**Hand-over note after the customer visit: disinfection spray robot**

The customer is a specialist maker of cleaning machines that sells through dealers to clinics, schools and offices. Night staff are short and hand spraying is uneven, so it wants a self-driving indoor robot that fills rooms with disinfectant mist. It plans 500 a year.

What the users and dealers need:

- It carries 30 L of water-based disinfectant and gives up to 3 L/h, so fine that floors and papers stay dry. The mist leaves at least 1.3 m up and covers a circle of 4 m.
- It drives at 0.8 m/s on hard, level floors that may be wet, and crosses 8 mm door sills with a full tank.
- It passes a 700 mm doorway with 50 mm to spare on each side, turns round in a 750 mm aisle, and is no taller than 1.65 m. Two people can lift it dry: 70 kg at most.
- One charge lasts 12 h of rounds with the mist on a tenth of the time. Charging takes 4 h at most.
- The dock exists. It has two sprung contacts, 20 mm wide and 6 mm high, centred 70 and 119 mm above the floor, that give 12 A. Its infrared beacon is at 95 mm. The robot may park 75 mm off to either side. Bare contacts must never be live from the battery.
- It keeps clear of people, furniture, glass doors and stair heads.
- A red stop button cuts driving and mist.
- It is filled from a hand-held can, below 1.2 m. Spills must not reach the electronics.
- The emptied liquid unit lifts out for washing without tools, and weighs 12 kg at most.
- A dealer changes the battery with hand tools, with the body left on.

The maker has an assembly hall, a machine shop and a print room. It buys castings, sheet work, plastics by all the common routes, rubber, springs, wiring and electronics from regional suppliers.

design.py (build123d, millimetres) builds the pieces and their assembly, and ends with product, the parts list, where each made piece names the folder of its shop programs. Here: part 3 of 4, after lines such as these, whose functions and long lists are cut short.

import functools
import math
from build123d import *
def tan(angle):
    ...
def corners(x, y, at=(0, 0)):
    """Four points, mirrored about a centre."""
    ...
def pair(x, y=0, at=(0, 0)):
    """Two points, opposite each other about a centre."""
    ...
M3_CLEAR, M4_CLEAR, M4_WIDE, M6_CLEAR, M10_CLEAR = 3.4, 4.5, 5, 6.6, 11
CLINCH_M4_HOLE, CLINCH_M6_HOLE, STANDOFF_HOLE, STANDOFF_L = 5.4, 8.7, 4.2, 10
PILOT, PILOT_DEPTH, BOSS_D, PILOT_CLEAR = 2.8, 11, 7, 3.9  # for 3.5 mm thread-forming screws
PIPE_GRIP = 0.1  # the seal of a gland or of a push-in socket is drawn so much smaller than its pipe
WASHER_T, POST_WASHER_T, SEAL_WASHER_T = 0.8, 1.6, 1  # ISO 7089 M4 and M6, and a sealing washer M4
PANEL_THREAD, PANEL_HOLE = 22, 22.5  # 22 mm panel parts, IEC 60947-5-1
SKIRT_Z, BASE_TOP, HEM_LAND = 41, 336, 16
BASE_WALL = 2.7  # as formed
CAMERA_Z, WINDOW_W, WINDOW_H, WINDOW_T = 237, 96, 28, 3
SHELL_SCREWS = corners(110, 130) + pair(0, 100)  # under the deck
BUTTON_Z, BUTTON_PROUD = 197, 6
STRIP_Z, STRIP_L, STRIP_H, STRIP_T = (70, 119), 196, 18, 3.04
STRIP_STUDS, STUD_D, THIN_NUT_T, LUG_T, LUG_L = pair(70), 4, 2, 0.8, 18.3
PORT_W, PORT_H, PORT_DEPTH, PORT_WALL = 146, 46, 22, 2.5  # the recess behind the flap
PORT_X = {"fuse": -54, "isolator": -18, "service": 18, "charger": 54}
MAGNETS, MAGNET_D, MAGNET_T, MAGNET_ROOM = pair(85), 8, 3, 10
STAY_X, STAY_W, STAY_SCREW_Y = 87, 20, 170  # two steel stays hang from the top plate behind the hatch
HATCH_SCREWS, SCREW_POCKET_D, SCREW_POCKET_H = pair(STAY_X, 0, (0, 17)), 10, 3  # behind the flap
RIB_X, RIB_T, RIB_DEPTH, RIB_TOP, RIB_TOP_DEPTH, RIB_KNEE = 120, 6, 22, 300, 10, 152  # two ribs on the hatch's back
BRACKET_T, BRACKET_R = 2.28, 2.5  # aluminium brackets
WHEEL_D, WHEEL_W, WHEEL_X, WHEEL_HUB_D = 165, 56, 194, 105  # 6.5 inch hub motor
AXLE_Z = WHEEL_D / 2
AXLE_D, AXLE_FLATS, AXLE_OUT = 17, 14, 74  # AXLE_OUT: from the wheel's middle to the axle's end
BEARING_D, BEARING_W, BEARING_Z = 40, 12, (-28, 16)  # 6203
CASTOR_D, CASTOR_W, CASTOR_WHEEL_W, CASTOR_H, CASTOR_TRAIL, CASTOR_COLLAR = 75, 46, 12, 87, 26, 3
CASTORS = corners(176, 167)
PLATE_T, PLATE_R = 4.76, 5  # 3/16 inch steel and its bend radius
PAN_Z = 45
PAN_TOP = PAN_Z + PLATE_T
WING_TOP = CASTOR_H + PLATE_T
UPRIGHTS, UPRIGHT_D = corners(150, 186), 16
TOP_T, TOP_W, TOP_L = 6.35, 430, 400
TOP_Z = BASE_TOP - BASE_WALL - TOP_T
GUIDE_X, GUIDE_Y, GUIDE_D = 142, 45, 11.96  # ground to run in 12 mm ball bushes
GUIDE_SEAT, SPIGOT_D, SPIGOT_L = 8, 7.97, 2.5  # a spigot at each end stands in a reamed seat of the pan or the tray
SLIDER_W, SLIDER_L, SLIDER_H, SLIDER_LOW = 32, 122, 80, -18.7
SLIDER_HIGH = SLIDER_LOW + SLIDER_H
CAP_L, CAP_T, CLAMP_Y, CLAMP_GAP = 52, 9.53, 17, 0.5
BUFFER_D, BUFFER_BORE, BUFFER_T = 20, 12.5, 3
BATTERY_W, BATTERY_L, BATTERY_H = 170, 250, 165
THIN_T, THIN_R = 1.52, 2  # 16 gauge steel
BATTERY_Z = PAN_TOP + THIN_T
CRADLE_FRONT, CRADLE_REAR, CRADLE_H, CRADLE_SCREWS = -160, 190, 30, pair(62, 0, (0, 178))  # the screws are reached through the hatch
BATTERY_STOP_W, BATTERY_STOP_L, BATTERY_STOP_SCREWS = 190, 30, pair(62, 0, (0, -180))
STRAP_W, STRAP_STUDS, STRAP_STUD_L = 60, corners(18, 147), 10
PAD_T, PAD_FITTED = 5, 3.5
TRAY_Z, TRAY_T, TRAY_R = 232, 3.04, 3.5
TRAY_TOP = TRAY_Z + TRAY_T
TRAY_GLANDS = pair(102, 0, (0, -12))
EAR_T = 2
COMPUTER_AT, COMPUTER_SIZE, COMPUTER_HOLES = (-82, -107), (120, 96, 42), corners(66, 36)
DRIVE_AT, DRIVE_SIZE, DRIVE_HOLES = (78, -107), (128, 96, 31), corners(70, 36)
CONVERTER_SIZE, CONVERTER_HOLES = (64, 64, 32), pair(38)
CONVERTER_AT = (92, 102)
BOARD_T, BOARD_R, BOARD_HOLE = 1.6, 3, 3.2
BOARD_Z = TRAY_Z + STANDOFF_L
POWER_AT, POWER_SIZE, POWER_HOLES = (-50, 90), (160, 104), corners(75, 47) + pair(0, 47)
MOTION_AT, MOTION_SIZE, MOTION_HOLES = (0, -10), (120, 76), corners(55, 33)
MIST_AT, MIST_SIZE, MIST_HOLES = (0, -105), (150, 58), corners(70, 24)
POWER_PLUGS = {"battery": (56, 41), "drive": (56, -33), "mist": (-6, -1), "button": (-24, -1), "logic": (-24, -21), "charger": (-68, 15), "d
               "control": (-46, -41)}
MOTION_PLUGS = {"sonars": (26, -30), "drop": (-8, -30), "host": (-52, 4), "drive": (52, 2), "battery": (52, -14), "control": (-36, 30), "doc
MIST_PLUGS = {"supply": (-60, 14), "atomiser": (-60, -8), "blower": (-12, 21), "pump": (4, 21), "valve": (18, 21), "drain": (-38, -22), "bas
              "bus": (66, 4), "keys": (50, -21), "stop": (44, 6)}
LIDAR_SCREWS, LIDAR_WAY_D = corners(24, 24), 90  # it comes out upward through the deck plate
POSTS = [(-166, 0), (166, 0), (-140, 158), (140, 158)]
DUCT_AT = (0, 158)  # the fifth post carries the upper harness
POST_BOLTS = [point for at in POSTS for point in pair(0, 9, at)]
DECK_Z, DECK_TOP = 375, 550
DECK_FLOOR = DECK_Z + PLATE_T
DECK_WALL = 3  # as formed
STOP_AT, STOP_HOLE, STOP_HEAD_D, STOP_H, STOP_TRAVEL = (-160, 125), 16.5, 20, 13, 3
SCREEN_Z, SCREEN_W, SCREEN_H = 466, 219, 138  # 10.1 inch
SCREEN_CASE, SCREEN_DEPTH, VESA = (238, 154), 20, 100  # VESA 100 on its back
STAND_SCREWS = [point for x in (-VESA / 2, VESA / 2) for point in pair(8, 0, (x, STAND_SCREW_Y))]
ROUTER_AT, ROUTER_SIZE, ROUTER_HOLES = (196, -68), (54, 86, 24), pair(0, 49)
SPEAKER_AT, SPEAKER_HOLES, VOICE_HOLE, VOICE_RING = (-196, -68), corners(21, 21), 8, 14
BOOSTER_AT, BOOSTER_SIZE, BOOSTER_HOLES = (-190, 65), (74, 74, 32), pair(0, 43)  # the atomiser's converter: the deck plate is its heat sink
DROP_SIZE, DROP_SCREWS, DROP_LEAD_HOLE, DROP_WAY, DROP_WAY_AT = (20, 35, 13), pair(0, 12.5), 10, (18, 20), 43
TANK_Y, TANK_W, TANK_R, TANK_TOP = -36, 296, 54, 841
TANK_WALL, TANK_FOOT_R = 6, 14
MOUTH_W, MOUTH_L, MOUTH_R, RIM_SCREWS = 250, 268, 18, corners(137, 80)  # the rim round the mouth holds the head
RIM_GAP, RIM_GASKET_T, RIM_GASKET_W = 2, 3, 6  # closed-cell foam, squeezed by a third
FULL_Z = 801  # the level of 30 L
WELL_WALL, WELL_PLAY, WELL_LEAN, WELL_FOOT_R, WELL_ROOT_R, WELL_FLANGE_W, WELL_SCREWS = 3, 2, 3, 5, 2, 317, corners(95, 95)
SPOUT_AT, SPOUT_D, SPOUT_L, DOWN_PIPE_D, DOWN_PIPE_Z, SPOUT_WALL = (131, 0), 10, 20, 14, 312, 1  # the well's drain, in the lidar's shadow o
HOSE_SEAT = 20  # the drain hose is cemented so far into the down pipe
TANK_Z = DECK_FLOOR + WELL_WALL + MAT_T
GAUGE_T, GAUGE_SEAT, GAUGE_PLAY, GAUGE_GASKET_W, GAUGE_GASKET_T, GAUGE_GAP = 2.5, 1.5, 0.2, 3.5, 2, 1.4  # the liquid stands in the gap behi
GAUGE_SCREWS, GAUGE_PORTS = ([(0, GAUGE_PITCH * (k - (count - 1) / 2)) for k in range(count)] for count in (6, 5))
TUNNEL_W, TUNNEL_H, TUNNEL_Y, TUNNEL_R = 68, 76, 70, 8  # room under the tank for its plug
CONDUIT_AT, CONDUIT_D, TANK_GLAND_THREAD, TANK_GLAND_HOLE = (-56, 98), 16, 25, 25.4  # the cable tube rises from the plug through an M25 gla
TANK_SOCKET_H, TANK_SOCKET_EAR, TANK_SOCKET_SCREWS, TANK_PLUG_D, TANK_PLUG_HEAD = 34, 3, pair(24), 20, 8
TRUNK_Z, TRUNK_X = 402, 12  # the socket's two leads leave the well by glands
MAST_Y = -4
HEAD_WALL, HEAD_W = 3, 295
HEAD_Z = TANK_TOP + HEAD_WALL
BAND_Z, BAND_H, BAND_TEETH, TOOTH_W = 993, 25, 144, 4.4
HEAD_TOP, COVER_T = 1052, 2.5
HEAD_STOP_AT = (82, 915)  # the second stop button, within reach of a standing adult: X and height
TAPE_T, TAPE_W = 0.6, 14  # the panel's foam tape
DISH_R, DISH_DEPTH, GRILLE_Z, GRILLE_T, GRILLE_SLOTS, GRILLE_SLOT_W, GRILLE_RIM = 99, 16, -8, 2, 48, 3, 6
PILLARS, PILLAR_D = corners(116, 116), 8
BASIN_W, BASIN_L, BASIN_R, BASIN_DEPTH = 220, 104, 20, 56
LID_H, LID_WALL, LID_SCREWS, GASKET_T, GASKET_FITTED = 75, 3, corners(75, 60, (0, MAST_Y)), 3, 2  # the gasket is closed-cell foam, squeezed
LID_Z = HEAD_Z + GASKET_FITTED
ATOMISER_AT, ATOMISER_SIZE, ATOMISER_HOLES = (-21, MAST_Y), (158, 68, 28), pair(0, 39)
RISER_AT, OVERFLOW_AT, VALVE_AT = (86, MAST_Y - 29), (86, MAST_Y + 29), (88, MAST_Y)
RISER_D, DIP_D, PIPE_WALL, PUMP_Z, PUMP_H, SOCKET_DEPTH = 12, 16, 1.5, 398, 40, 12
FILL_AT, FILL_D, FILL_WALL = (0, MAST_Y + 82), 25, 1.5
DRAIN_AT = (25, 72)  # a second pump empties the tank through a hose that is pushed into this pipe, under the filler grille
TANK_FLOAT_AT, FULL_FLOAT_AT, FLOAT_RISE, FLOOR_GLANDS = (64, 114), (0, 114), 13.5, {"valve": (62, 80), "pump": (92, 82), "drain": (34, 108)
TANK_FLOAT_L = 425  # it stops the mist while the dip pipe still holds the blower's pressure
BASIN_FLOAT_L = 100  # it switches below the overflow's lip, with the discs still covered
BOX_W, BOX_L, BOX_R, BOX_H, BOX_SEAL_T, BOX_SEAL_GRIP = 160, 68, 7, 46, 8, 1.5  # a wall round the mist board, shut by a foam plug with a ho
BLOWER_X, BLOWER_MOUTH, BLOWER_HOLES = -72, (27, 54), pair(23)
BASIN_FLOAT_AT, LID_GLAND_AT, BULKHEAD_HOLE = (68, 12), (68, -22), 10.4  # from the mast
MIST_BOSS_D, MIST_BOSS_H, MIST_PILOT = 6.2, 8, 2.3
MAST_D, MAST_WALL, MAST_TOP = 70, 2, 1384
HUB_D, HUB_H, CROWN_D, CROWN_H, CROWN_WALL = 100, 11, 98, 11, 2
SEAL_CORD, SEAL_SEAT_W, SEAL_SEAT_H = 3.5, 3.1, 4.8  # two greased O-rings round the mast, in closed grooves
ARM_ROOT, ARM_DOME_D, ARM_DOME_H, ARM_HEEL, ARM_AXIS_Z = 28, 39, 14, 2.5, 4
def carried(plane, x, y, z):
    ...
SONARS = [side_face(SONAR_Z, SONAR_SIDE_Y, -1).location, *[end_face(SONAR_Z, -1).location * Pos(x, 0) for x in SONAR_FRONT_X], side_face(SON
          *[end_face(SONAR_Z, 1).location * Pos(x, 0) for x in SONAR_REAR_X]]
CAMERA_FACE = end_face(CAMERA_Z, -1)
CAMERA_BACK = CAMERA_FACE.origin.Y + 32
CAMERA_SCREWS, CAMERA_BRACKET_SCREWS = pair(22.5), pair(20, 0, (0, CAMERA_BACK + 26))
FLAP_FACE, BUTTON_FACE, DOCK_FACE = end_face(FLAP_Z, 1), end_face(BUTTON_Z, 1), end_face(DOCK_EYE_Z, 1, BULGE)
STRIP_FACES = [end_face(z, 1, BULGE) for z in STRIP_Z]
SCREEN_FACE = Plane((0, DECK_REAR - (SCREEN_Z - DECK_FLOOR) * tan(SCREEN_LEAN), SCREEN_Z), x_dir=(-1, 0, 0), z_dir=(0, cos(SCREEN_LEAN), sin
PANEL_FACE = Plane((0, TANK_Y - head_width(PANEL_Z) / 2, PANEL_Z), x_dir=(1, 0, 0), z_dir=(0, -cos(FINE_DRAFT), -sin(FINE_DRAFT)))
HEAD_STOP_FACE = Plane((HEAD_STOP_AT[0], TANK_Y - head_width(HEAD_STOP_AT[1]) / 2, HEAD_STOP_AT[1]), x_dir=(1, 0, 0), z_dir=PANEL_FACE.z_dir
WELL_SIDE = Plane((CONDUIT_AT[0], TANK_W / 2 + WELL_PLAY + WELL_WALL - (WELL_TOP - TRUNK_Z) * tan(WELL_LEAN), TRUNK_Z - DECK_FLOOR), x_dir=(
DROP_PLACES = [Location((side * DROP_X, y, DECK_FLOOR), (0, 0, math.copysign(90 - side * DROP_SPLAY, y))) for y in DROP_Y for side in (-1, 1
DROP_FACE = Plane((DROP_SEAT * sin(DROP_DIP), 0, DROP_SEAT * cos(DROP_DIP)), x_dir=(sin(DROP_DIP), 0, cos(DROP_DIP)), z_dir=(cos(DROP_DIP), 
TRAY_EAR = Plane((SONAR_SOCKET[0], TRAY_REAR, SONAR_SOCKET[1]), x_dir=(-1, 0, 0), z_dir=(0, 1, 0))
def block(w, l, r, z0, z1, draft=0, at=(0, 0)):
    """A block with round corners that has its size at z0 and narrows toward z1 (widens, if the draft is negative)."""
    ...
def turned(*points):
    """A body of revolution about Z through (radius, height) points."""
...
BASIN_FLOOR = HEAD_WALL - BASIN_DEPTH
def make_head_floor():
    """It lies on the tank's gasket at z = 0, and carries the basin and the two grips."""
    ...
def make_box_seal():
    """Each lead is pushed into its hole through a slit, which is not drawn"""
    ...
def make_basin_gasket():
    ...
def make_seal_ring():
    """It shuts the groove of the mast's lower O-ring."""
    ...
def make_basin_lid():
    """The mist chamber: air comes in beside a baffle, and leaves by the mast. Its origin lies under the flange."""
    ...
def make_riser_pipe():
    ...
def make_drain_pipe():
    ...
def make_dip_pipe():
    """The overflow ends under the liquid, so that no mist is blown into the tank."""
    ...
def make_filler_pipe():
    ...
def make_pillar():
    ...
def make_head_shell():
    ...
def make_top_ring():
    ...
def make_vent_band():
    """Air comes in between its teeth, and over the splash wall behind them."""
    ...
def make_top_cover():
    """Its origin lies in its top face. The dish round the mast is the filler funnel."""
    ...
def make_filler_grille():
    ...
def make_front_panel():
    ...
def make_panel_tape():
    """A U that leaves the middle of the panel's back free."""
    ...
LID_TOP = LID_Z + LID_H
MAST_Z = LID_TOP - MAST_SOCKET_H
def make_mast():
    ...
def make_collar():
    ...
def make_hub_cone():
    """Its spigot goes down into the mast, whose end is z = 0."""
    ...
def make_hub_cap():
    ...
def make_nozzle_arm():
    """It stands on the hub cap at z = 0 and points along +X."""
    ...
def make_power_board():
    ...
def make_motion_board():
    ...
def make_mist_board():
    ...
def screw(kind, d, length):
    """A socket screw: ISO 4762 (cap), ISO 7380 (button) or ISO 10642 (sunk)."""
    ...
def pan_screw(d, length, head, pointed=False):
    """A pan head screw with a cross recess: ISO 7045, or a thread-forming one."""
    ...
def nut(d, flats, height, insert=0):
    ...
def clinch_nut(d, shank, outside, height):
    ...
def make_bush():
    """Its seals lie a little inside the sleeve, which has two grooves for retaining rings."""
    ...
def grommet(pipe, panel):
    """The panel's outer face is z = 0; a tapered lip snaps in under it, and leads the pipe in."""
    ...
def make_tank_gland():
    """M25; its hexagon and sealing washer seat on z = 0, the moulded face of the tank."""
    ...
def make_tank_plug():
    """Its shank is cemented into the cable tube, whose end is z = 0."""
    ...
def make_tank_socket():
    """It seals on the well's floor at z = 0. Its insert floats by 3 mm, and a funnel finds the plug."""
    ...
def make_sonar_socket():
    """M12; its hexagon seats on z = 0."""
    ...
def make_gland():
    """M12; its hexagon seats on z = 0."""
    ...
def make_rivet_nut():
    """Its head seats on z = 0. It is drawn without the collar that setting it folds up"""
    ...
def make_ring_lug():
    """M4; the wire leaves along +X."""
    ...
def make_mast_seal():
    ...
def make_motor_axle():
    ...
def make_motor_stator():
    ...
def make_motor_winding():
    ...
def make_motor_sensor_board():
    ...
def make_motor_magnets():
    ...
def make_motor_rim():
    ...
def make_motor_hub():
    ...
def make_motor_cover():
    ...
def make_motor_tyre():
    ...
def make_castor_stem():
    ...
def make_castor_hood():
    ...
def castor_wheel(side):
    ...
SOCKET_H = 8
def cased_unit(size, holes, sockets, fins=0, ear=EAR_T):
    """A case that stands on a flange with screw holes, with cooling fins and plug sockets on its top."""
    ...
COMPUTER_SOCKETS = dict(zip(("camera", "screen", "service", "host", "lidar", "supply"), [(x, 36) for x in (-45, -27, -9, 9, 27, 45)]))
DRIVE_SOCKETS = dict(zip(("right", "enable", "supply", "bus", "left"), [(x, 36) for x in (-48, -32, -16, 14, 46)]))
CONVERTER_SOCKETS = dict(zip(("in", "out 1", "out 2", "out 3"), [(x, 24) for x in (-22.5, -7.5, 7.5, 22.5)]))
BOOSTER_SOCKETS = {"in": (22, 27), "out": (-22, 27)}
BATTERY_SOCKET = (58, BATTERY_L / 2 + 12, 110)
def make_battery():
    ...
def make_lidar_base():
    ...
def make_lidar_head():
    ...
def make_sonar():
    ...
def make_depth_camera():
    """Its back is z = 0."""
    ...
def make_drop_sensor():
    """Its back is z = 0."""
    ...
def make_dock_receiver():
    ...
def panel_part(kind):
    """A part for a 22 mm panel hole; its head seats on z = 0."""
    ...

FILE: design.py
def make_button_body():
    with BuildPart() as body:
        add(turned((0, -30), (10, -30), (10, -16), (PANEL_THREAD / 2, -16), (PANEL_THREAD / 2, 0), (12.5, 0), (12.5, 1.4), (11.7, 2.2), (9.7, 2.2), (9.7, 1.95), (8.6, 1.95), (8.6, -3.4), (0, -3.4)))
        for tab in [(0, 0), *ring_of(5.5, 4)]:
            add(block(0.5, 2.8, 0, -30, -37, at=tab))
            with Locations(Location((*tab, -35), (0, 90, 0))):
                Cylinder(0.6, 1, mode=Mode.SUBTRACT)
    return body.part


def make_button_cap():
    with BuildPart() as cap:
        add(pin(17, -0.3, BUTTON_PROUD))
        fillet(cap.edges().sort_by(Axis.Z)[-1], 0.8)
    return cap.part


def make_button_nut():
    with BuildPart() as ring:
        with Locations((0, 0, -5)):
            add(nut(PANEL_THREAD + 0.08, 25, 3))
    return ring.part


def make_stop_body():
    with BuildPart() as body:
        add(turned((0, -30), (7.2, -30), (7.2, -11), (8, -11), (8, 0), (9.5, 0), (9.5, 2), (5.1, 2), (5.1, -STOP_TRAVEL - 4), (0, -STOP_TRAVEL - 4)))
        add([block(2.8, 0.5, 0, -30, -36, at=at) for at in corners(3, 3)])
    return body.part


def make_stop_head():
    with BuildPart() as head:
        add(turned((0, -4), (5, -4), (5, STOP_TRAVEL + 2), (STOP_HEAD_D / 2, STOP_TRAVEL + 2), (STOP_HEAD_D / 2, STOP_H), (0, STOP_H)))
        fillet(head.edges().group_by(Axis.Z)[-1], 3)
    return head.part


SCREEN_SOCKETS = dict(zip(("router", "supply", "link", "speaker"), [(x, -8, -SCREEN_DEPTH - 7) for x in (-21, -7, 7, 21)]))
ROUTER_SOCKET, KEYS_Y, KEYS_T = (0, 32), -32, 6


def make_screen():
    """Its glass is z = 0."""
    with BuildPart() as screen:
        add(block(SCREEN_W, SCREEN_H, 3, 0, -DECK_WALL - 0.5))
        add(block(*SCREEN_CASE, 5, -DECK_WALL - 0.5, -SCREEN_DEPTH))
        add(block(56, 24, 2, -SCREEN_DEPTH, -SCREEN_DEPTH - 13, at=(0, 4)))  # its sockets face down
        add([pin(4, -SCREEN_DEPTH, 7 - SCREEN_DEPTH, at=at) for at in corners(VESA / 2, VESA / 2)], mode=Mode.SUBTRACT)
    return screen.part


def make_router():
    with BuildPart() as router:
        add(cased_unit(ROUTER_SIZE, ROUTER_HOLES, [ROUTER_SOCKET], ear=2.5))
        add([pin(10, ROUTER_SIZE[2], 125, 1, at) for at in pair(15, 0, (0, -30))])  # 4G and Wi-Fi aerials
    return router.part


def make_speaker():
    """It faces down, with its flange on z = 0."""
    with BuildPart() as speaker:
        add(block(52, 52, 5, 0, 2.6))
        add(turned((0, 0), (23, 0), (23, 2.6), (19, 20), (20, 20), (20, 34), (0, 34)))
        add([turned((0, 0), (21, 0), (8, 13), (0, 10)), *drills(M3_CLEAR, SPEAKER_HOLES)], mode=Mode.SUBTRACT)
    return speaker.part


# ---------------------------------------------------------------- bought: the mist unit's parts

def make_atomiser():
    w, l, h = ATOMISER_SIZE
    with BuildPart() as atomiser:
        add(block(w, l, 12, 0, h))
        add(block(14, 2 * ATOMISER_HOLES[1][1] + 10, 5, 0, 3))
        add(drills(PILOT_CLEAR, ATOMISER_HOLES), mode=Mode.SUBTRACT)
        with GridLocations(29, 32, 5, 2):  # ten 20 mm discs in their screwed rings
            add(turned((0, h - 4), (10, h - 4), (12, h), (0, h)), mode=Mode.SUBTRACT)
    return atomiser.part


BLOWER_AXIS = (0, 8, 54)
BLOWER_R = 48


def make_blower_case():
    """Its mouth blows down at z = 0; it draws air from -X."""
    wide, long = BLOWER_MOUTH
    with BuildPart() as case:
        add(block(2 * BLOWER_HOLES[1][0] + 10, long + 8, 4, 0, 3))
        add(block(wide + 4, long + 4, 0, 0, BLOWER_AXIS[2] - 20))
        with Locations(Location(BLOWER_AXIS, (0, 90, 0))):
            Cylinder(BLOWER_R, wide + 4)
            Cylinder(BLOWER_R - 2, wide, mode=Mode.SUBTRACT)
            add(pin(60, 0, -wide), mode=Mode.SUBTRACT)
            add(pin(30, wide / 2, -5))  # motor
        add([block(wide, long, 0, 0, BLOWER_AXIS[2] - 24), *drills(PILOT_CLEAR, BLOWER_HOLES, 5)], mode=Mode.SUBTRACT)
    return case.part


def make_blower_impeller():
    half = BLOWER_MOUTH[0] / 2 - 1.5
    with BuildPart() as impeller:
        add(turned((0, -7), (17, -7), (17, half - 1.5), (39, half - 1.5), (39, half), (15.1, half), (15.1, -5.2), (0, -5.2)))
        with BuildSketch(Plane.XY.offset(half - 1.5)):
            with PolarLocations(34.5, 24):
                Rectangle(9, 1, rotation=25)
        extrude(amount=1.5 - 2 * half)
    return impeller.part


def make_pump():
    with BuildPart() as pump:
        add(block(38, 44, 6, 0, PUMP_H, at=(0, 8)))
        with Locations((0, 0, PUMP_H)):  # push-in socket with its release ring
            bore, seal = RISER_D / 2 + 0.1, (RISER_D - PIPE_GRIP) / 2
            add(turned((bore, 0), (10, 0), (10, 16), (7, 16), (7, 18), (9, 18), (9, 20), (bore + 0.7, 20), (bore, 18), (seal, 16), (seal, 4), (bore, 3)))
        add([pin(5.6, 6, PUMP_H), *[block(2, 20, 0, 3, 13, at=(x, -8)) for x in steps(-10, 10, 4)]], mode=Mode.SUBTRACT)  # outlet and strainer
    return pump.part


def make_drain_valve():
    """It seats under the basin at z = 0."""
    with BuildPart() as valve:
        add(block(24, 22, 3, 0, -20))
        add(pin(10, 0, 9))
        add(pin(20, -2, -20, at=(-20, 0)))  # coil
        add([pin(5, 9, -8), pin(5, -11, -20)], mode=Mode.SUBTRACT)
    return valve.part


def float_switch(length):
    """It seats under a wall at z = 0, and hangs down by that length."""
    low = -length
    return turned((0, 10), (5, 10), (5, 0), (8, 0), (8, -4), (4, -4), (4, low + 22), (9.5, low + 22), (9.5, low + 5), (4, low + 5), (4, low + 2), (7, low + 2), (7, low), (0, low))


# ---------------------------------------------------------------- harness

# The leads are tied to tray and posts, and sleeved where they pass a steel edge. Those to the hatch, the deck shell, the hood and the sonars' socket have a
# loop of slack, and each motor's lead parts at a plug under its gland. Ties, sleeves, loops and plugs are not drawn
BEND = 3.6  # diameters


def lead(d, colour, *points, body="frame", on_body=0):
    """A cable in straight runs with round bends; its first points may lie on a moving body."""
    points = [Vector(p) for p in points]
    ways = [(b - a).normalized() for a, b in zip(points, points[1:])]
    through = [(points[0], ways[0])]
    for corner, a, b in zip(points[1:], ways, ways[1:]):
        run = BEND * d * tan(a.get_angle(b) / 2)
        through += [(corner - a * run, a), (corner + b * run, b)]
    through.append((points[-1], ways[-1]))
    return {"d": d, "finish": f"{colour} rubber", "through": [[body if k < on_body else "frame", at, way] for k, (at, way) in enumerate(through)]}


def arch(a, b, z, *by):
    """From a straight to height z, across by those places, and straight on to b."""
    return [a, *[(p[0], p[1], z) for p in (a, *by, b)], b]


def plugs(places, at, z):
    return {name: (at[0] + x, at[1] + y, z) for name, (x, y) in places.items()}


def in_head(*points):
    return [(x, y + TANK_Y, *z) for x, y, *z in points]


def behind(plane, x, *depths):
    return [tuple(plane.from_local_coords((x, 0, -depth))) for depth in depths]


def moved(point, x=0.0, y=0.0, z=0.0):
    return point[0] + x, point[1] + y, point[2] + z

def harness():
    power, motion = plugs(POWER_PLUGS, POWER_AT, BOARD_Z + BOARD_T), plugs(MOTION_PLUGS, MOTION_AT, BOARD_Z + BOARD_T)
    computer = plugs(COMPUTER_SOCKETS, COMPUTER_AT, TRAY_TOP + COMPUTER_SIZE[2] + SOCKET_H)
    drive = plugs(DRIVE_SOCKETS, DRIVE_AT, TRAY_TOP + DRIVE_SIZE[2] + SOCKET_H)
    twelve = plugs(CONVERTER_SOCKETS, CONVERTER_AT, TRAY_TOP + CONVERTER_SIZE[2] + SOCKET_H)
    mist = plugs(MIST_PLUGS, in_head(MIST_AT)[0], HEAD_Z + MIST_BOSS_H + BOARD_T)
    booster = plugs(BOOSTER_SOCKETS, BOOSTER_AT, DECK_FLOOR + BOOSTER_SIZE[2] + SOCKET_H)
    duct = plugs({"mist": (-2.3, -8), "bus": (4, -8), "stop": (-3.5, 0), "drop": (3.5, 0), "supply": (3.5, 7), "link": (-3.5, 7)}, DUCT_AT, DECK_FLOOR + 18)
    screen = {name: [tuple(SCREEN_FACE.from_local_coords((x, y - down, z))) for down in (20, 0)] for name, (x, y, z) in SCREEN_SOCKETS.items()}
    battery, tabs, lid = moved(BATTERY_SOCKET, z=BATTERY_Z), BASE_WALL + PORT_DEPTH + 31, TANK_Y + MAST_Y
    fuse, isolator, service, charger = (behind(FLAP_FACE, x, tabs)[0] for x in PORT_X.values())
    between = (fuse[0] + isolator[0]) / 2
    lug = lambda face: [tuple(face.from_local_coords((STRIP_STUDS[1][0] + LUG_L + x, 0, -BASE_WALL - WASHER_T - THIN_NUT_T - 2))) for x in (-6.5, 22)]
    camera = (-45, CAMERA_BACK - 12.5, CAMERA_Z)
    (*sonars, back_left, back_right), ear, well = [Plane(place) for place in SONARS], carried(TRAY_EAR, 0, 0, TRAY_Z), carried(WELL_SIDE, 0, TANK_Y, DECK_FLOOR)
    front_right, front_left, rear_right, rear_left = (Plane(place * DROP_FACE.location) for place in DROP_PLACES)
    glands, lid_gland = dict(zip(FLOOR_GLANDS, in_head(*FLOOR_GLANDS.values()))), (LID_GLAND_AT[0], LID_GLAND_AT[1] + lid)
    pump, drain = in_head(*[(x, y + 20, PUMP_Z + PUMP_H) for x, y in (RISER_AT, DRAIN_AT)])
    valve, tank_plug = in_head((VALVE_AT[0] - 20, VALVE_AT[1], TANK_TOP - BASIN_DEPTH - 20), (*CONDUIT_AT, CONDUIT_Z + 14))
    atomiser = in_head((ATOMISER_AT[0] + ATOMISER_SIZE[0] / 2 - 6, ATOMISER_AT[1] + LID_GLAND_AT[1], TANK_TOP + BASIN_FLOOR + ATOMISER_SIZE[2]))[0]
    blower = (BLOWER_X, lid + BLOWER_AXIS[1] - BLOWER_R, LID_TOP + BLOWER_AXIS[2])
    floats = [("tank", *in_head((*TANK_FLOAT_AT, TANK_TOP + 10)), 955, []), ("full", *in_head((*FULL_FLOAT_AT, TANK_TOP + 10)), 966, in_head((48, 104))),
              ("basin", (BASIN_FLOAT_AT[0], BASIN_FLOAT_AT[1] + lid, LID_TOP - LID_WALL + 10), 962, [])]
    keys = [tuple(PANEL_FACE.from_local_coords((0, KEYS_Y, -HEAD_WALL - KEYS_T - depth))) for depth in (0, 14)]

    def down_to(plug, z):
        return [(*plug[:2], z), plug]

    def up_the_duct(name, plug, low, high):
        return [*arch(plug, duct[name], low)[:-1], (*duct[name][:2], high)]

    def drop_link(a, b, *by):
        """From one drop sensor's back to the next, round the tank well."""
        start = behind(a, 2, 0, 36)
        return lead(3, "grey", *start, *[(*point, start[1][2]) for point in by], *behind(b, -2, 36, 0))

    def motor(side, way, z, *by):
        """It leaves the hollow axle, and bows aside to follow the suspension."""
        x, y = TRAY_GLANDS[way > 0]
        start, riser = (way * (WHEEL_X - AXLE_OUT), 0, AXLE_Z), way * (WHEEL_X - AXLE_OUT - 24)
        return lead(6.5, "black", start, (riser, 0, AXLE_Z), (riser, 20, AXLE_Z + 40), (x, 45, 160), *arch((x, y, TRAY_Z - 28), drive[side], z, *by), body=f"{side} slider", on_body=3)

    return [
        # Battery, dock and charger
        lead(5, "red", moved(battery, 6), moved(battery, 6, 33), moved(fuse, 46, 7), moved(fuse, 4)),
        lead(5, "red", moved(fuse, -4), moved(fuse, -2, -24), moved(isolator, -6, -24), moved(isolator, -4)),
        lead(5, "red", moved(isolator, 4, 2), (isolator[0] + 8, isolator[1] + 4, 285), *down_to(moved(power["battery"], -3.6), 285)),
        lead(5, "black", moved(battery, -6), moved(battery, -6, 38), (between, 170, TRAY_Z), (between, 170, 291), *down_to(moved(power["battery"], 3.6), 291)),
        lead(3, "violet", moved(battery, 14), *arch(moved(battery, 14, 40), motion["battery"], 290, (56, 150), (40, -10))),
        lead(6, "black", charger, moved(charger, y=-22), (-86, 128, 281), *down_to(power["charger"], 281)),
        *[lead(4, colour, *lug(face), (x, 178, 170), (x, 178, z), *down_to(moved(power["dock"], y=pole), z))
          for face, colour, x, pole, z in zip(STRIP_FACES, ("black", "red"), (-94, -106), (-2.5, 2.5), (301, 289))],
        lead(4.5, "grey", *behind(BUTTON_FACE, 0, 37, 56), (-between, 168, 225), (-between, 168, 295), *down_to(power["button"], 295)),
        # Drive
        lead(8.5, "black", *arch(power["drive"], drive["supply"], 309, (68, 0))),
        lead(3, "yellow", *arch(power["enable"], drive["enable"], 290)),
        motor("left", 1, 302),
        motor("right", -1, 313, (-40, -16), (10, -16)),
        lead(4, "violet", *arch(motion["drive"], drive["bus"], 294)),
        lead(4.5, "grey", *arch(power["control"], motion["control"], 272)),
        # 12 V and computer
        lead(5, "black", *arch(power["logic"], twelve["in"], 313)),
        lead(4, "black", *arch(twelve["out 1"], computer["supply"], 322, (-34, -24))),
        lead(4, "black", *arch(twelve["out 2"], motion["supply"], 297)),
        lead(3, "grey", *arch(motion["host"], computer["host"], 320)),
        lead(4, "grey", service, *arch(moved(service, y=-18), computer["service"], 305, (-60, 40))),
        lead(4, "grey", *arch((0, 0, TOP_Z + TOP_T), computer["lidar"], 306, (-62, -14))),
        lead(4, "blue", camera, moved(camera, -55), moved(camera, -55, z=306 - CAMERA_Z), *down_to(computer["camera"], 306)),
        # The sonars hang on one loom, which is taped inside the base shell and plugged in through the hatch
        *[lead(3, "grey", *behind(a, 2, 20, 40), *behind(b, -2, 40, 20)) for a, b in zip(sonars, sonars[1:])],
        lead(3, "grey", *behind(sonars[0], -2, 20, 36), (-205, -120, 300), (-228, -80, 290), (-228, 150, 290), *behind(back_right, 2, 40, 20)),
        lead(3, "grey", *behind(sonars[-1], 2, 20, 36), (205, -120, 300), (228, -80, 290), (228, 150, 290), *behind(back_left, -2, 40, 20)),
        lead(3, "grey", *behind(back_left, 2, 20, 40), (180, 172, 280), (170, 201, ear.origin.Z), *behind(ear, 0, -41, -12)),
        lead(3, "grey", *behind(ear, 0, 11), *arch(*behind(ear, 0, 24), motion["sonars"], 286, (120, -42))),
        # Drop sensors and dock receiver
        lead(3, "grey", *up_the_duct("drop", motion["drop"], 283, 410), (30, 138, 424), (120, 138, 424), *behind(rear_left, -2, 36, 0)),
        drop_link(rear_left, front_left, (162, 100), (162, -120)),
        drop_link(front_left, front_right, (150, -196), (-150, -196)),
        drop_link(front_right, rear_right, (-162, -120), (-160, 100)),
        lead(3, "grey", *behind(DOCK_FACE, 0, BASE_WALL + 9, 42), *arch((-73, 176, 170), motion["dock"], 321)),
        # Deck
        lead(4.5, "yellow", *arch(power["stop"], duct["stop"], 277, (-32, 152)), (-120, 152, duct["stop"][2]), (*STOP_AT, duct["stop"][2]), (*STOP_AT, DECK_TOP - 36)),
        lead(4, "black", *arch(twelve["out 3"], duct["supply"], 297, (70, 150)), *screen["supply"]),
        lead(4.5, "blue", *arch(computer["screen"], duct["link"], 311, (-86, 140)), *screen["link"]),
        lead(4, "blue", *screen["router"][::-1], (180, 135, 436), *down_to(plugs({0: ROUTER_SOCKET}, ROUTER_AT, DECK_FLOOR + ROUTER_SIZE[2] + SOCKET_H)[0], 436)),
        lead(3, "black", *screen["speaker"][::-1], (-180, 135, 434), *down_to((*SPEAKER_AT, DECK_FLOOR + 34), 434)),
        # To the socket in the well
        lead(7, "black", *up_the_duct("mist", power["mist"], 295, 412), (-30, 130, 458), (-140, 122, 458), *down_to(booster["in"], 458)),
        lead(6, "black", *down_to(booster["out"], 443)[::-1], (-130, 122, 443), (-112, 139, TRUNK_Z - 2), *behind(well, TRUNK_X, -30, 32)),
        lead(4, "violet", *up_the_duct("bus", motion["mist"], 299, TRUNK_Z), *behind(well, -TRUNK_X, -26, 32)),
        # Head
        lead(6, "black", *arch(moved(tank_plug, -2.5), mist["supply"], 915, *in_head((-126, 80), (-126, -70)))),
        lead(4, "violet", *arch(moved(tank_plug, 3.5), mist["bus"], 928, *in_head((-136, 86), (-136, -76)))),
        lead(5, "black", *arch(mist["atomiser"], (*lid_gland, LID_Z + 55), 990), moved(atomiser, z=25), atomiser),
        lead(3.5, "black", pump, moved(pump, z=40), moved(pump, 22, z=110), *arch((*glands["pump"], TANK_TOP - 110), mist["pump"], 930, *in_head((100, -60)))),
        lead(3.5, "black", drain, moved(drain, z=40), (*glands["drain"], drain[2] + 110), *arch((*glands["drain"], TANK_TOP - 110), mist["drain"], 944, *in_head((112, 50), (112, -80)))),
        lead(3.5, "black", valve, moved(valve, z=-16), *arch((*glands["valve"], valve[2] - 16), mist["valve"], 972, *in_head((92, -40)))),
        *[lead(1.6, "grey", *arch(moved(stem, pole), moved(mist[name], pole), z, *[(x + pole, y + pole) for x, y in by])) for name, stem, z, by in floats for pole in (-1.25, 1.25)],
        lead(3.5, "black", blower, moved(blower, y=-40), *down_to(mist["blower"], blower[2])),
        lead(2.5, "grey", *keys, *down_to(mist["keys"], keys[0][2] - 20)),
        lead(3, "yellow", *behind(HEAD_STOP_FACE, 0, 36, 56), *down_to(mist["stop"], HEAD_STOP_AT[1])),
        # The well's PVC drain hose is cemented into the down pipe, and ends inside the skirt, just above its lower edge, behind the left wheel
        lead(DOWN_PIPE_D - 2 * SPOUT_WALL, "light grey", (*SPOUT_AT, DOWN_PIPE_Z + HOSE_SEAT), (*SPOUT_AT, 275), (205, 60, 235), (215, 100, 170), (230, 100, SKIRT_Z + 4)),
    ]


if __name__ == "__main__":
    def at(points, z, flip=False):
        return [Location((x, y, z), (180 * flip, 0, 0)) for x, y in points]

    def on(plane, points=((0, 0),), z=0, flip=False):
        return [plane.location * place for place in at(points, z, flip)]

    def head(points, z, flip=False):
        return at(shifted(points, (0, TANK_Y)), z, flip)

    def on_washers(seats, t=WASHER_T):
        return [seat * Pos(0, 0, t) for seat in seats]

    def every(seats):
        return [place for places in seats.values() for place in places]

    sides = [Rot(0, 0, 0), Rot(0, 0, 180)]  # left, right
    wheels = [side * Plane((WHEEL_X, 0, AXLE_Z), x_dir=(0, 1, 0), z_dir=(1, 0, 0)).location for side in sides]
    sliders = [side * Pos(GUIDE_X, 0, AXLE_Z) for side in sides]
    bearings = [wheel * Pos(0, 0, z) for wheel in wheels for z in BEARING_Z]
    castors = [Location((x, y, CASTOR_H), (0, 0, math.copysign(90, y))) for x, y in CASTORS]
    guides = [(side * Pos(GUIDE_X, y, 0)).position for side in sides for y in (-GUIDE_Y, GUIDE_Y)]
    guides = [(p.X, p.Y) for p in guides]
    mast = Pos(0, TANK_Y + MAST_Y, 0)
    arms = [mast * Rot(0, 0, turn) * Pos(ARM_ROOT, 0, MAST_TOP + HUB_H + CROWN_H) for turn in (0, 90, 180, 270)]
    lid_top = lambda points, z=0: at(shifted(points, (0, TANK_Y + MAST_Y)), LID_TOP + z)
    port_floor = FLAP_FACE.offset(-BASE_WALL - PORT_DEPTH)
    camera_back = carried(Plane.XZ, 0, CAMERA_BACK, CAMERA_Z)
    lidar, stop = Pos(0, 0, TOP_Z + TOP_T), Pos(*STOP_AT, DECK_TOP)
    stops = [stop, HEAD_STOP_FACE.location]  # on the deck and on the head
    blower = lid_top([(BLOWER_X, 0)])[0]
    drop_faces = [Plane(place * DROP_FACE.location) for place in DROP_PLACES]
    well_side, sonar_socket = carried(WELL_SIDE, 0, TANK_Y, DECK_FLOOR), carried(TRAY_EAR, 0, 0, TRAY_Z).location
    gauge = carried(GAUGE_FLOOR, 0, TANK_Y, TANK_Z)
    glands = at(TRAY_GLANDS, TRAY_TOP) + on(well_side, pair(TRUNK_X), -WELL_WALL, True) + head(FLOOR_GLANDS.values(), HEAD_Z) + lid_top([LID_GLAND_AT])
    gland_walls = [TRAY_T] * 2 + [WELL_WALL] * 2 + [HEAD_WALL] * 3 + [LID_WALL]
    studs = [place for face in STRIP_FACES for place in on(face, STRIP_STUDS, -BASE_WALL, True)]  # every second one carries a lug
    post_seats = at(guides, PAN_Z, True) + at(guides, TRAY_TOP)
    well_seats = head(WELL_SCREWS, DECK_FLOOR + WELL_WALL)
    socket_seats = head(shifted(TANK_SOCKET_SCREWS, CONDUIT_AT), TANK_SOCKET_Z + TANK_SOCKET_EAR)
    washers = {"shell": at(SHELL_SCREWS, BASE_TOP), "cradle": at(CRADLE_SCREWS, BATTERY_Z), "strips": studs, "stands": at(STAND_SCREWS, DECK_FLOOR + PLATE_T),
               "deck": at(shifted(ROUTER_HOLES, ROUTER_AT) + shifted(BOOSTER_HOLES, BOOSTER_AT), DECK_FLOOR + 2.5) + at(DROP_TAPS, DECK_FLOOR + BRACKET_T),
               "pillars": head(PILLARS, TANK_TOP, True), "rim": head(RIM_SCREWS, HEAD_Z)}
    unit_screws = {"battery stop": at(BATTERY_STOP_SCREWS, PAN_TOP + BRACKET_T), "tray": at(TRAY_NUTS, TRAY_TOP + EAR_T), "camera": at(CAMERA_BRACKET_SCREWS, TOP_Z - BRACKET_T, True),
                   "lidar": at(LIDAR_SCREWS, TOP_Z + TOP_T + EAR_T), **{use: on_washers(washers[use]) for use in ("shell", "cradle", "deck")},
                   "hatch": on(FLAP_FACE, HATCH_SCREWS, -BASE_WALL - SCREW_POCKET_H), "well": on_washers(well_seats, SEAL_WASHER_T)}
    stand_screws = {"stays": at(STAY_SCREWS, TOP_Z - PLATE_T, True), "stands": on_washers(washers["stands"]), "screen": on(SCREEN_FACE, corners(VESA / 2, VESA / 2), -SCREEN_DEPTH - PLATE_T, True),
                    "pillars": on_washers(washers["pillars"])}
    board_screws = {"tray": at(TRAY_STANDOFFS, BOARD_Z + BOARD_T), "camera": on(camera_back, CAMERA_SCREWS, -BRACKET_T, True), "speaker": at(DECK_TAPS[3], DECK_FLOOR + 2.6),
                    **{f"drop {k}": on(face, DROP_SCREWS, -BRACKET_T, True) for k, face in enumerate(drop_faces, 1)}}

    frame_screw, post_screw, top_screw, post_bolt, clamp_screw = screw("button", 6, 16), screw("button", 6, 12), screw("sunk", 6, 16), screw("cap", 6, 60), screw("cap", 6, 20)
    unit_screw, stand_screw, socket_screw, rim_screw, cover_screw = *[screw("button", 4, length) for length in (8, 10, 12, 20)], screw("sunk", 4, 12)
    board_screw, head_screw, mist_board_screw, window_screw = pan_screw(3, 6, 5.6), pan_screw(3.5, 13, 6.6, True), pan_screw(2.9, 9.5, 5.5, True), pan_screw(2.2, 6.5, 4.2, True)
    castor_nut, strip_nut, panel_nut, bulkhead_nut = nut(10, 16, 8.4, 3), nut(4, 7, 3.2, 1.8), nut(PANEL_THREAD, 25, 3), nut(10, 14, 4)
    thin_nut, gland_nut = nut(4, 7, THIN_NUT_T), nut(12, 18, 5)
    washer, post_washer, seal_washer = tube(9, 2.35, WASHER_T), tube(12, 2.8, POST_WASHER_T), tube(10, 2.85, SEAL_WASHER_T)
    gland, rivet_nut, ring_lug, mast_seal = make_gland(), make_rivet_nut(), make_ring_lug(), make_mast_seal()
    tray_nut, post_nut = clinch_nut(4, CLINCH_M4_HOLE, 7.9, 2), clinch_nut(6, CLINCH_M6_HOLE, 11, 4)
    standoff, stud, strap_stud, magnet = tube(STANDOFF_HOLE, 0.6, STANDOFF_L), pin(STUD_D, 0, 16), pin(STUD_D, 0, STRAP_STUD_L), pin(MAGNET_D, 0, MAGNET_T)
    inner_ring, outer_ring = tube(24.4, 3.7, BEARING_W), tube(BEARING_D, 7.7, BEARING_W)
    axle, stator, winding, sensor_board = make_motor_axle(), make_motor_stator(), make_motor_winding(), make_motor_sensor_board()
    magnets, rim, motor_hub, motor_cover, tyre = make_motor_magnets(), make_motor_rim(), make_motor_hub(), make_motor_cover(), make_motor_tyre()
    stem, hood, left_wheel, right_wheel, bush = make_castor_stem(), make_castor_hood(), castor_wheel(1), castor_wheel(-1), make_bush()
    upright, guide_post, slider, cap, buffer = make_upright(), make_guide_post(), make_slider(), make_axle_cap(), make_buffer()
    sleeve, spring, deck_post, stand, strip = make_stop_sleeve(), make_wheel_spring(), make_deck_post(), make_screen_stand(), make_charging_strip()
    sonar, drop_sensor, drop_bracket, pillar, arm = make_sonar(), make_drop_sensor(), make_drop_bracket(), make_pillar(), make_nozzle_arm()
    rib, stay, pump = make_hatch_rib(), make_hatch_stay(), make_pump()
    stop_body, stop_head, stop_nut = make_stop_body(), make_stop_head(), nut(16, 19, 4)

    assembly = Compound(children=[
        Pos(0, 0, PAN_Z) * make_chassis_pan(),  # Chassis pan-1
        *[place * stem for place in castors],  # Castor stem
        *[place * hood for place in castors],  # Castor hood
        *[place * left_wheel for place in castors],  # Castor left wheel
        *[place * right_wheel for place in castors],  # Castor right wheel
        *[place * castor_nut for place in at(CASTORS, WING_TOP)],  # Castor nut
        *[place * guide_post for place in at(guides, PAN_TOP - SPIGOT_L)],  # Guide post
        *[place * upright for place in at(UPRIGHTS, WING_TOP)],  # Upright
        *[place * frame_screw for place in at(UPRIGHTS, CASTOR_H, True)],  # Frame screw
        *[place * post_washer for place in post_seats],  # Post washer
        *[place * post_screw for place in on_washers(post_seats, POST_WASHER_T)],  # Post screw
        *[place * buffer for place in at(guides, PAN_TOP) + at(guides, SLEEVE_Z - BUFFER_T)],  # Buffer
        *[place * slider for place in sliders],  # Slider
        *[place * bush for place in at(guides, AXLE_Z + SLIDER_LOW) + at(guides, AXLE_Z + SLIDER_HIGH, True)],  # Bush
        *[place * Pos(0, 0, -AXLE_FLATS / 2 - CAP_T) * cap for place in sliders],  # Axle cap
        *[place * seat * clamp_screw for place in sliders for seat in at(pair(0, CLAMP_Y), -AXLE_FLATS / 2 - CAP_T, True)],  # Clamp screw
        *[place * sleeve for place in at(guides, SLEEVE_Z)],  # Stop sleeve
        *[place * spring for place in at(guides, AXLE_Z + SLIDER_HIGH)],  # Wheel spring
        *[place * axle for place in wheels],  # Motor axle
        *[place * stator for place in wheels],  # Motor stator
        *[place * winding for place in wheels],  # Motor winding
        *[place * sensor_board for place in wheels],  # Motor encoder board
        *[place * inner_ring for place in bearings],  # Motor bearing inner ring
        *[place * outer_ring for place in bearings],  # Motor bearing outer ring
        *[place * magnets for place in wheels],  # Motor rotor
        *[place * rim for place in wheels],  # Motor rim
        *[place * motor_hub for place in wheels],  # Motor hub
        *[place * motor_cover for place in wheels],  # Motor cover
        *[place * tyre for place in wheels],  # Tyre
        Pos(0, 0, PAN_TOP) * make_battery_stop(),  # Battery stop-1
        Pos(0, 0, PAN_TOP) * make_battery_cradle(),  # Battery cradle-1
        Pos(0, 0, BATTERY_Z) * make_battery(),  # Battery-1
        Pos(0, 0, BATTERY_Z + BATTERY_H + PAD_FITTED - PAD_T) * make_battery_pad(),  # Battery pad-1
        Pos(0, 0, BATTERY_Z) * make_battery_strap(),  # Battery strap-1
        *[place * strap_stud for place in at(STRAP_STUDS, PAN_TOP)],  # Strap stud
        *[place * strip_nut for place in at(STRAP_STUDS, BATTERY_Z + THIN_T)],  # Strap nut
        Pos(0, 0, TRAY_Z) * make_board_tray(),  # Board tray-1
        *[place * tray_nut for place in at(TRAY_NUTS, TRAY_Z, True)],  # Tray nut
        *[place * standoff for place in at(TRAY_STANDOFFS, TRAY_Z)],  # Standoff
        sonar_socket * make_sonar_socket(),  # Sonar socket-1
        Pos(*COMPUTER_AT, TRAY_TOP) * cased_unit(COMPUTER_SIZE, COMPUTER_HOLES, COMPUTER_SOCKETS.values(), 13),  # Navigation computer-1
        Pos(*DRIVE_AT, TRAY_TOP) * cased_unit(DRIVE_SIZE, DRIVE_HOLES, DRIVE_SOCKETS.values(), 14),  # Servo drive-1
        Pos(*CONVERTER_AT, TRAY_TOP) * cased_unit(CONVERTER_SIZE, CONVERTER_HOLES, CONVERTER_SOCKETS.values(), 6),  # Logic converter-1
        Pos(*POWER_AT, BOARD_Z) * make_power_board(),  # Power board-1
        Pos(*MOTION_AT, BOARD_Z) * make_motion_board(),  # Motion board-1
        Pos(0, 0, TOP_Z) * make_top_plate(),  # Top plate-1
        *[place * post_nut for place in at(POST_BOLTS, TOP_Z, True)],  # Post nut
        *[place * top_screw for place in at(UPRIGHTS, TOP_Z + TOP_T)],  # Top screw
        *[place * stay for place in at(pair(STAY_X), TOP_Z)],  # Hatch stay
        Pos(*SPOUT_AT, DOWN_PIPE_Z) * make_down_pipe(),  # Down pipe-1
        Pos(0, CAMERA_BACK, TOP_Z) * make_camera_bracket(),  # Camera bracket-1
        camera_back.location * make_depth_camera(),  # Depth camera-1
        lidar * make_lidar_base(),  # Lidar base-1
        lidar * make_lidar_head(),  # Lidar head-1
        make_base_shell(),  # Base shell-1
        *[place * sonar for place in SONARS],  # Sonar
        CAMERA_FACE.location * make_camera_window(),  # Camera window-1
        HATCH_FACE.location * make_hatch(),  # Hatch-1
        *[Plane.YZ.offset(x - RIB_T / 2).location * rib for x in (-RIB_X, RIB_X)],  # Hatch rib
        FLAP_FACE.offset(-BASE_WALL).location * make_port_box(),  # Port box-1
        FLAP_FACE.offset(-BASE_WALL).location * make_service_flap(),  # Service flap-1
        *[place * magnet for z in (2, 1) for place in on(FLAP_FACE, MAGNETS, -BASE_WALL - z * MAGNET_T)],  # Flap magnet
        on(port_floor, [(PORT_X["fuse"], 0)])[0] * panel_part("fuse"),  # Main fuse-1
        on(port_floor, [(PORT_X["isolator"], 0)])[0] * panel_part("isolator"),  # Battery isolator-1
        on(port_floor, [(PORT_X["service"], 0)])[0] * panel_part("service"),  # Service socket-1
        on(port_floor, [(PORT_X["charger"], 0)])[0] * panel_part("charger"),  # Charger socket-1
        BUTTON_FACE.location * make_button_body(),  # Power button body-1
        BUTTON_FACE.location * make_button_cap(),  # Power button cap-1
        BUTTON_FACE.offset(2 - BASE_WALL).location * make_button_nut(),  # Power button nut-1
        *[place * panel_nut for place in on(port_floor, [(x, 0) for x in PORT_X.values()], -PORT_WALL, True)],  # Panel nut
        *[face.location * strip for face in STRIP_FACES],  # Charging strip
        *[place * stud for face in STRIP_FACES for place in on(face, STRIP_STUDS, STRIP_T, True)],  # Strip stud
        *[place * thin_nut for place in on_washers(studs)],  # Thin nut
        *[place * Pos(0, 0, THIN_NUT_T) * ring_lug for place in on_washers(studs[1::2])],  # Ring lug
        *[place * Pos(0, 0, THIN_NUT_T + k % 2 * LUG_T) * strip_nut for k, place in enumerate(on_washers(studs))],  # Strip nut
        DOCK_FACE.offset(-BASE_WALL).location * make_dock_receiver(),  # Dock receiver-1
        *[place * deck_post for place in at([*POSTS, DUCT_AT], TOP_Z + TOP_T)],  # Deck post
        Pos(0, 0, DECK_Z) * make_deck_plate(),  # Deck plate-1
        *[place * post_bolt for place in at(POST_BOLTS, DECK_FLOOR)],  # Post bolt
        *[place * stand for place in at(pair(VESA / 2), DECK_FLOOR)],  # Screen stand
        SCREEN_FACE.location * make_screen(),  # Touch screen-1
        Pos(*ROUTER_AT, DECK_FLOOR) * make_router(),  # Router-1
        Pos(*SPEAKER_AT, DECK_FLOOR) * make_speaker(),  # Speaker-1
        Pos(*BOOSTER_AT, DECK_FLOOR) * cased_unit(BOOSTER_SIZE, BOOSTER_HOLES, BOOSTER_SOCKETS.values(), 7, 2.5),  # Atomiser converter-1
        *[place * drop_bracket for place in DROP_PLACES],  # Drop bracket
        *[face.location * drop_sensor for face in drop_faces],  # Drop sensor
        Pos(0, 0, DECK_FLOOR) * make_deck_shell(),  # Deck shell-1
        *[place * stop_body for place in stops],  # Emergency stop button body
        *[place * stop_head for place in stops],  # Emergency stop button head
        *[place * Pos(0, 0, -wall - 4) * stop_nut for place, wall in zip(stops, (DECK_WALL, HEAD_WALL))],  # Emergency stop button nut
        Pos(0, TANK_Y, DECK_FLOOR) * make_tank_well(),  # Tank well-1
        Pos(*SPOUT_AT, DECK_FLOOR + WELL_WALL - SPOUT_L) * make_well_spout(),  # Well spout-1
        head([CONDUIT_AT], TANK_SOCKET_Z)[0] * make_tank_socket(),  # Tank socket-1
        *[place * seal_washer for place in well_seats + socket_seats],  # Sealing washer
        *[place * socket_screw for place in on_washers(socket_seats, SEAL_WASHER_T)],  # Socket screw
        Pos(0, TANK_Y, DECK_FLOOR + WELL_WALL) * make_tank_mat(),  # Tank mat-1
        Pos(0, TANK_Y, TANK_Z) * make_tank(),  # Tank-1
        gauge.location * make_window_gasket(),  # Window gasket-1
        gauge.location * make_level_window(),  # Level window-1
        *[place * window_screw for place in on(gauge, GAUGE_SCREWS, GAUGE_SEAT - TANK_WALL, True)],  # Window screw
        head([CONDUIT_AT], TANK_Z + TUNNEL_H, True)[0] * make_tank_gland(),  # Tank gland-1

        head([CONDUIT_AT], TANK_Z + TUNNEL_H + TANK_WALL)[0] * nut(TANK_GLAND_THREAD, 32, 6),  # Tank gland nut-1
        head([CONDUIT_AT], CONDUIT_Z)[0] * make_cable_tube(),  # Cable tube-1
        head([CONDUIT_AT], CONDUIT_Z)[0] * make_tank_plug(),  # Tank plug-1
        *[place * rivet_nut for place in head(RIM_SCREWS, RIM_Z)],  # Rim nut
        Pos(0, TANK_Y, TANK_TOP - RIM_GASKET_T) * make_tank_gasket(),  # Tank gasket-1
        Pos(0, TANK_Y, TANK_TOP) * make_head_floor(),  # Head floor-1
        head([CONDUIT_AT], HEAD_Z)[0] * grommet(CONDUIT_D, HEAD_WALL),  # Floor grommet-1
        head([ATOMISER_AT], TANK_TOP + BASIN_FLOOR)[0] * make_atomiser(),  # Atomiser-1
        head([VALVE_AT], TANK_TOP - BASIN_DEPTH)[0] * make_drain_valve(),  # Drain valve-1
        head([RISER_AT], PUMP_Z + PUMP_H)[0] * make_riser_pipe(),  # Riser pipe-1
        head([OVERFLOW_AT], PUMP_Z)[0] * make_dip_pipe(),  # Dip pipe-1
        head([DRAIN_AT], PUMP_Z + PUMP_H)[0] * make_drain_pipe(),  # Drain pipe-1
        *[place * pump for place in head([RISER_AT, DRAIN_AT], PUMP_Z)],  # Pump
        head([TANK_FLOAT_AT], TANK_TOP)[0] * float_switch(TANK_FLOAT_L),  # Tank float switch-1
        head([FULL_FLOAT_AT], TANK_TOP)[0] * float_switch(TANK_TOP - FULL_Z + FLOAT_RISE),  # Full float switch-1
        lid_top([BASIN_FLOAT_AT], -LID_WALL)[0] * float_switch(BASIN_FLOAT_L),  # Basin float switch-1
        *[place * bulkhead_nut for place in head([VALVE_AT], TANK_TOP + BASIN_FLOOR) + head([TANK_FLOAT_AT, FULL_FLOAT_AT], HEAD_Z) + lid_top([BASIN_FLOAT_AT])],  # Bulkhead nut
        mast * Pos(0, 0, HEAD_Z) * make_basin_gasket(),  # Basin gasket-1
        mast * Pos(0, 0, LID_Z) * make_basin_lid(),  # Basin lid-1
        mast * Pos(0, 0, LID_TOP + SEAL_SEAT_H) * make_seal_ring(),  # Seal ring-1
        blower * make_blower_case(),  # Blower case-1
        blower * Location(BLOWER_AXIS, (0, 90, 0)) * make_blower_impeller(),  # Blower impeller-1
        head([MIST_AT], HEAD_Z + MIST_BOSS_H)[0] * make_mist_board(),  # Mist board-1
        *[place * mist_board_screw for place in head(shifted(MIST_HOLES, MIST_AT), HEAD_Z + MIST_BOSS_H + BOARD_T)],  # Mist board screw
        head([MIST_AT], HEAD_Z + BOX_H - BOX_SEAL_T)[0] * make_box_seal(),  # Box seal-1
        *[place * head_screw for place in head(shifted(ATOMISER_HOLES, ATOMISER_AT), TANK_TOP + BASIN_FLOOR + 3) + lid_top(shifted(BLOWER_HOLES, (BLOWER_X, 0)), 3)
          + head(LID_SCREWS, LID_Z + LID_WALL)],  # Head screw
        *[place * pillar for place in head(PILLARS, HEAD_Z)],  # Pillar
        head([FILL_AT], HEAD_Z)[0] * make_filler_pipe(),  # Filler pipe-1
        Pos(0, TANK_Y, HEAD_Z) * make_head_shell(),  # Head shell-1
        Pos(0, TANK_Y, BAND_Z) * make_vent_band(),  # Vent band-1
        Pos(0, TANK_Y, BAND_Z + BAND_H) * make_top_ring(),  # Top ring-1
        Pos(0, TANK_Y, HEAD_TOP) * make_top_cover(),  # Top cover-1
        head([DRAIN_AT], HEAD_TOP - DISH_DEPTH)[0] * grommet(RISER_D, COVER_T),  # Cover grommet-1
        *[place * cover_screw for place in head(PILLARS, HEAD_TOP)],  # Cover screw
        PANEL_FACE.location * make_panel_tape(),  # Panel tape-1
        PANEL_FACE.offset(TAPE_T).location * make_front_panel(),  # Front panel-1
        on(PANEL_FACE, [(0, KEYS_Y)], -HEAD_WALL)[0] * block(64, 36, 2, 0, -KEYS_T),  # Touch keys-1
        mast * Pos(0, 0, HEAD_TOP + GRILLE_Z) * make_filler_grille(),  # Filler grille-1
        mast * Pos(0, 0, MAST_Z) * make_mast(),  # Mast-1
        *[mast * Pos(0, 0, z) * mast_seal for z in (LID_TOP + SEAL_CORD / 2, HEAD_TOP - SEAL_SEAT_H + SEAL_CORD / 2)],  # Mast seal
        mast * Pos(0, 0, HEAD_TOP) * make_collar(),  # Collar-1
        mast * Pos(0, 0, MAST_TOP) * make_hub_cone(),  # Hub cone-1
        mast * Pos(0, 0, MAST_TOP + HUB_H) * make_hub_cap(),  # Hub cap-1
        *[place * arm for place in arms],  # Nozzle arm
        *[place * gland for place in glands],  # Cable gland
        *[place * at([(0, 0)], -wall, True)[0] * gland_nut for place, wall in zip([*glands, sonar_socket], [*gland_walls, TRAY_T])],  # Gland nut
        *[place * washer for place in every(washers)],  # Washer
        *[place * unit_screw for place in every(unit_screws)],  # Unit screw
        *[place * stand_screw for place in every(stand_screws)],  # Stand screw
        *[place * rim_screw for place in on_washers(washers["rim"])],  # Rim screw
        *[place * board_screw for place in every(board_screws)],  # Board screw
    ])

    def n(name, *numbers):
        """The names of those copies."""
        return [f"{name}-{k}" for k in numbers]

    def run(name, first, last):
        return n(name, *range(first, last + 1))

    def used(name, *uses):
        """The screws or washers of that name on those seats."""
        seats = {"Washer": washers, "Unit screw": unit_screws, "Stand screw": stand_screws, "Board screw": board_screws}[name]
        return [f"{name}-{k}" for k, use in enumerate((use for use, places in seats.items() for place in places), 1) if use in uses]

    def made(folder, material, finish, **more):
        return {"folder": folder, "material": material, "finish": finish, **more}

    def bought(name, material, finish, grams, *threads):
        return {"bought": name, "material": material, "finish": finish, "grams": grams, **({"threads": list(threads)} if threads else {})}

    def thread(male, d, pitch, z0, z1, at=(0, 0)):
        return {"male": male, "d": d, "pitch": pitch, "from": [*at, z0], "to": [*at, z1]}

    def put(copies, way=(0, 0, 1), travel=60):
        return {"put": [copies] if isinstance(copies, str) else copies, "from": list(way), "travel": travel}

    def group(name, *order):
        return {"group": name, "steps": list(order)}

    WHITE, BLACK, BELOW = "#f2f2f2 plastic", "#141414 plastic", (0, 0, -1)
    STEEL, ALUMINIUM, SHEET_ALUMINIUM = "mild steel S235", "aluminium 6061-T6", "aluminium 5052-H32"
    HUB_MOTOR = "hub servo motor 6.5 inch, 24 V 150 W, 6 N m rated, 16 N m peak, 6203 bearings, Hall sensors, 4096-line encoder, IP65"
    CASTOR = "slim twin-wheel castor 75, 46 wide, M10 x 20, 75 kg"
    LIDAR = "360 degree lidar scanner, 5 V 2 W, 10 Hz, with motor and encoder"
    STOP = "emergency stop button 16 mm, 20 mm low head, twist release, 2 NC"
    BLOWER = "centrifugal blower 97 x 33 with brushless motor and Hall encoder, 48 V 12 W, IP55"
    BUTTON = "panel push button 22 mm, latching, high head, 5 A, lit 24 V"
    TANK_CONNECTOR = "blind-mate {}, 2 contacts of 15 A and 7 for signals, 60 V, IP67"
    panel_thread = thread(True, PANEL_THREAD, 1, 0, -16)
    rear, front = FLAP_FACE.z_dir, CAMERA_FACE.z_dir
    motor_fixed = lambda k: [*n("Motor axle", k), *n("Motor stator", k), *n("Motor winding", k), *n("Motor encoder board", k), *n("Motor bearing inner ring", 2 * k - 1, 2 * k)]
    motor_turning = lambda k: [*n("Motor rim", k), *n("Motor hub", k), *n("Motor rotor", k), *n("Motor cover", k), *n("Tyre", k), *n("Motor bearing outer ring", 2 * k - 1, 2 * k)]
    SIDES = ((1, "left", 1), (2, "right", -1))
    CASTOR_NAMES = ("front right", "front left", "rear right", "rear left")
    castor_wheels = [(f"{name} castor, {hand} wheel", f"Castor {hand} wheel-{k + 1}", name, castors[k]) for k, name in enumerate(CASTOR_NAMES) for hand in ("left", "right")]

    product = {
        "name": "Autonomous disinfection spray robot",
        "yearly": 500,
        "pieces": {
            "Chassis pan": made("chassis_pan", STEEL, "black paint"),
            "Upright": made("upright", ALUMINIUM, "aluminium"),
            "Guide post": made("guide_post", "hardened shaft steel", "steel"),
            "Slider": made("slider", ALUMINIUM, "aluminium"),
            "Axle cap": made("axle_cap", STEEL, "zinc steel"),
            "Buffer": made("buffer", "rubber NR", "black rubber"),
            "Stop sleeve": made("stop_sleeve", ALUMINIUM, "aluminium"),
            "Wheel spring": made("wheel_spring", "spring steel", "blackened steel"),
            "Battery cradle": made("battery_cradle", "galvanised steel DX51D", "zinc steel"),
            "Battery strap": made("battery_strap", "galvanised steel DX51D", "zinc steel"),
            "Battery stop": made("battery_stop", SHEET_ALUMINIUM, "aluminium"),
            "Battery pad": made("battery_pad", "foam", "black foam"),
            "Board tray": made("board_tray", SHEET_ALUMINIUM, "aluminium"),
            "Top plate": made("top_plate", STEEL, "zinc steel"),
            "Camera bracket": made("camera_bracket", SHEET_ALUMINIUM, "aluminium"),
            "Base shell": made("base_shell", "ABS", WHITE),
            "Camera window": made("camera_window", "acrylic", BLACK),  # infrared-passing black
            "Hatch": made("hatch", "ABS V0", WHITE),
            "Hatch rib": made("hatch_rib", "ABS V0", WHITE),
            "Hatch stay": made("hatch_stay", STEEL, "zinc steel"),
            "Port box": made("port_box", "ABS V0", "dark grey plastic"),
            "Service flap": made("service_flap", "ABS", WHITE),
            "Charging strip": made("charging_strip", "copper", "nickel"),
            "Deck post": made("deck_post", "aluminium 6063-T6", "black paint"),
            "Deck plate": made("deck_plate", STEEL, "white paint"),
            "Screen stand": made("screen_stand", STEEL, "zinc steel"),
            "Drop bracket": made("drop_bracket", SHEET_ALUMINIUM, "aluminium"),
            "Deck shell": made("deck_shell", "ABS", WHITE),
            "Tank well": made("tank_well", "ABS", WHITE),
            "Well spout": made("well_spout", "ABS", BLACK),
            "Down pipe": made("down_pipe", "ABS", BLACK),
            "Tank mat": made("tank_mat", "rubber EPDM", "black rubber"),
            "Tank": made("tank", "HDPE", WHITE),
            "Level window": made("level_window", "copolyester", "#1c1c1e plastic"),  # smoked, transparent
            "Window gasket": made("window_gasket", "foam", "black foam"),  # closed-cell EPDM, like the tank and basin gaskets and the box seal
            "Tank gasket": made("tank_gasket", "foam", "black foam"),
            "Cable tube": made("cable_tube", "ABS", "light grey plastic"),
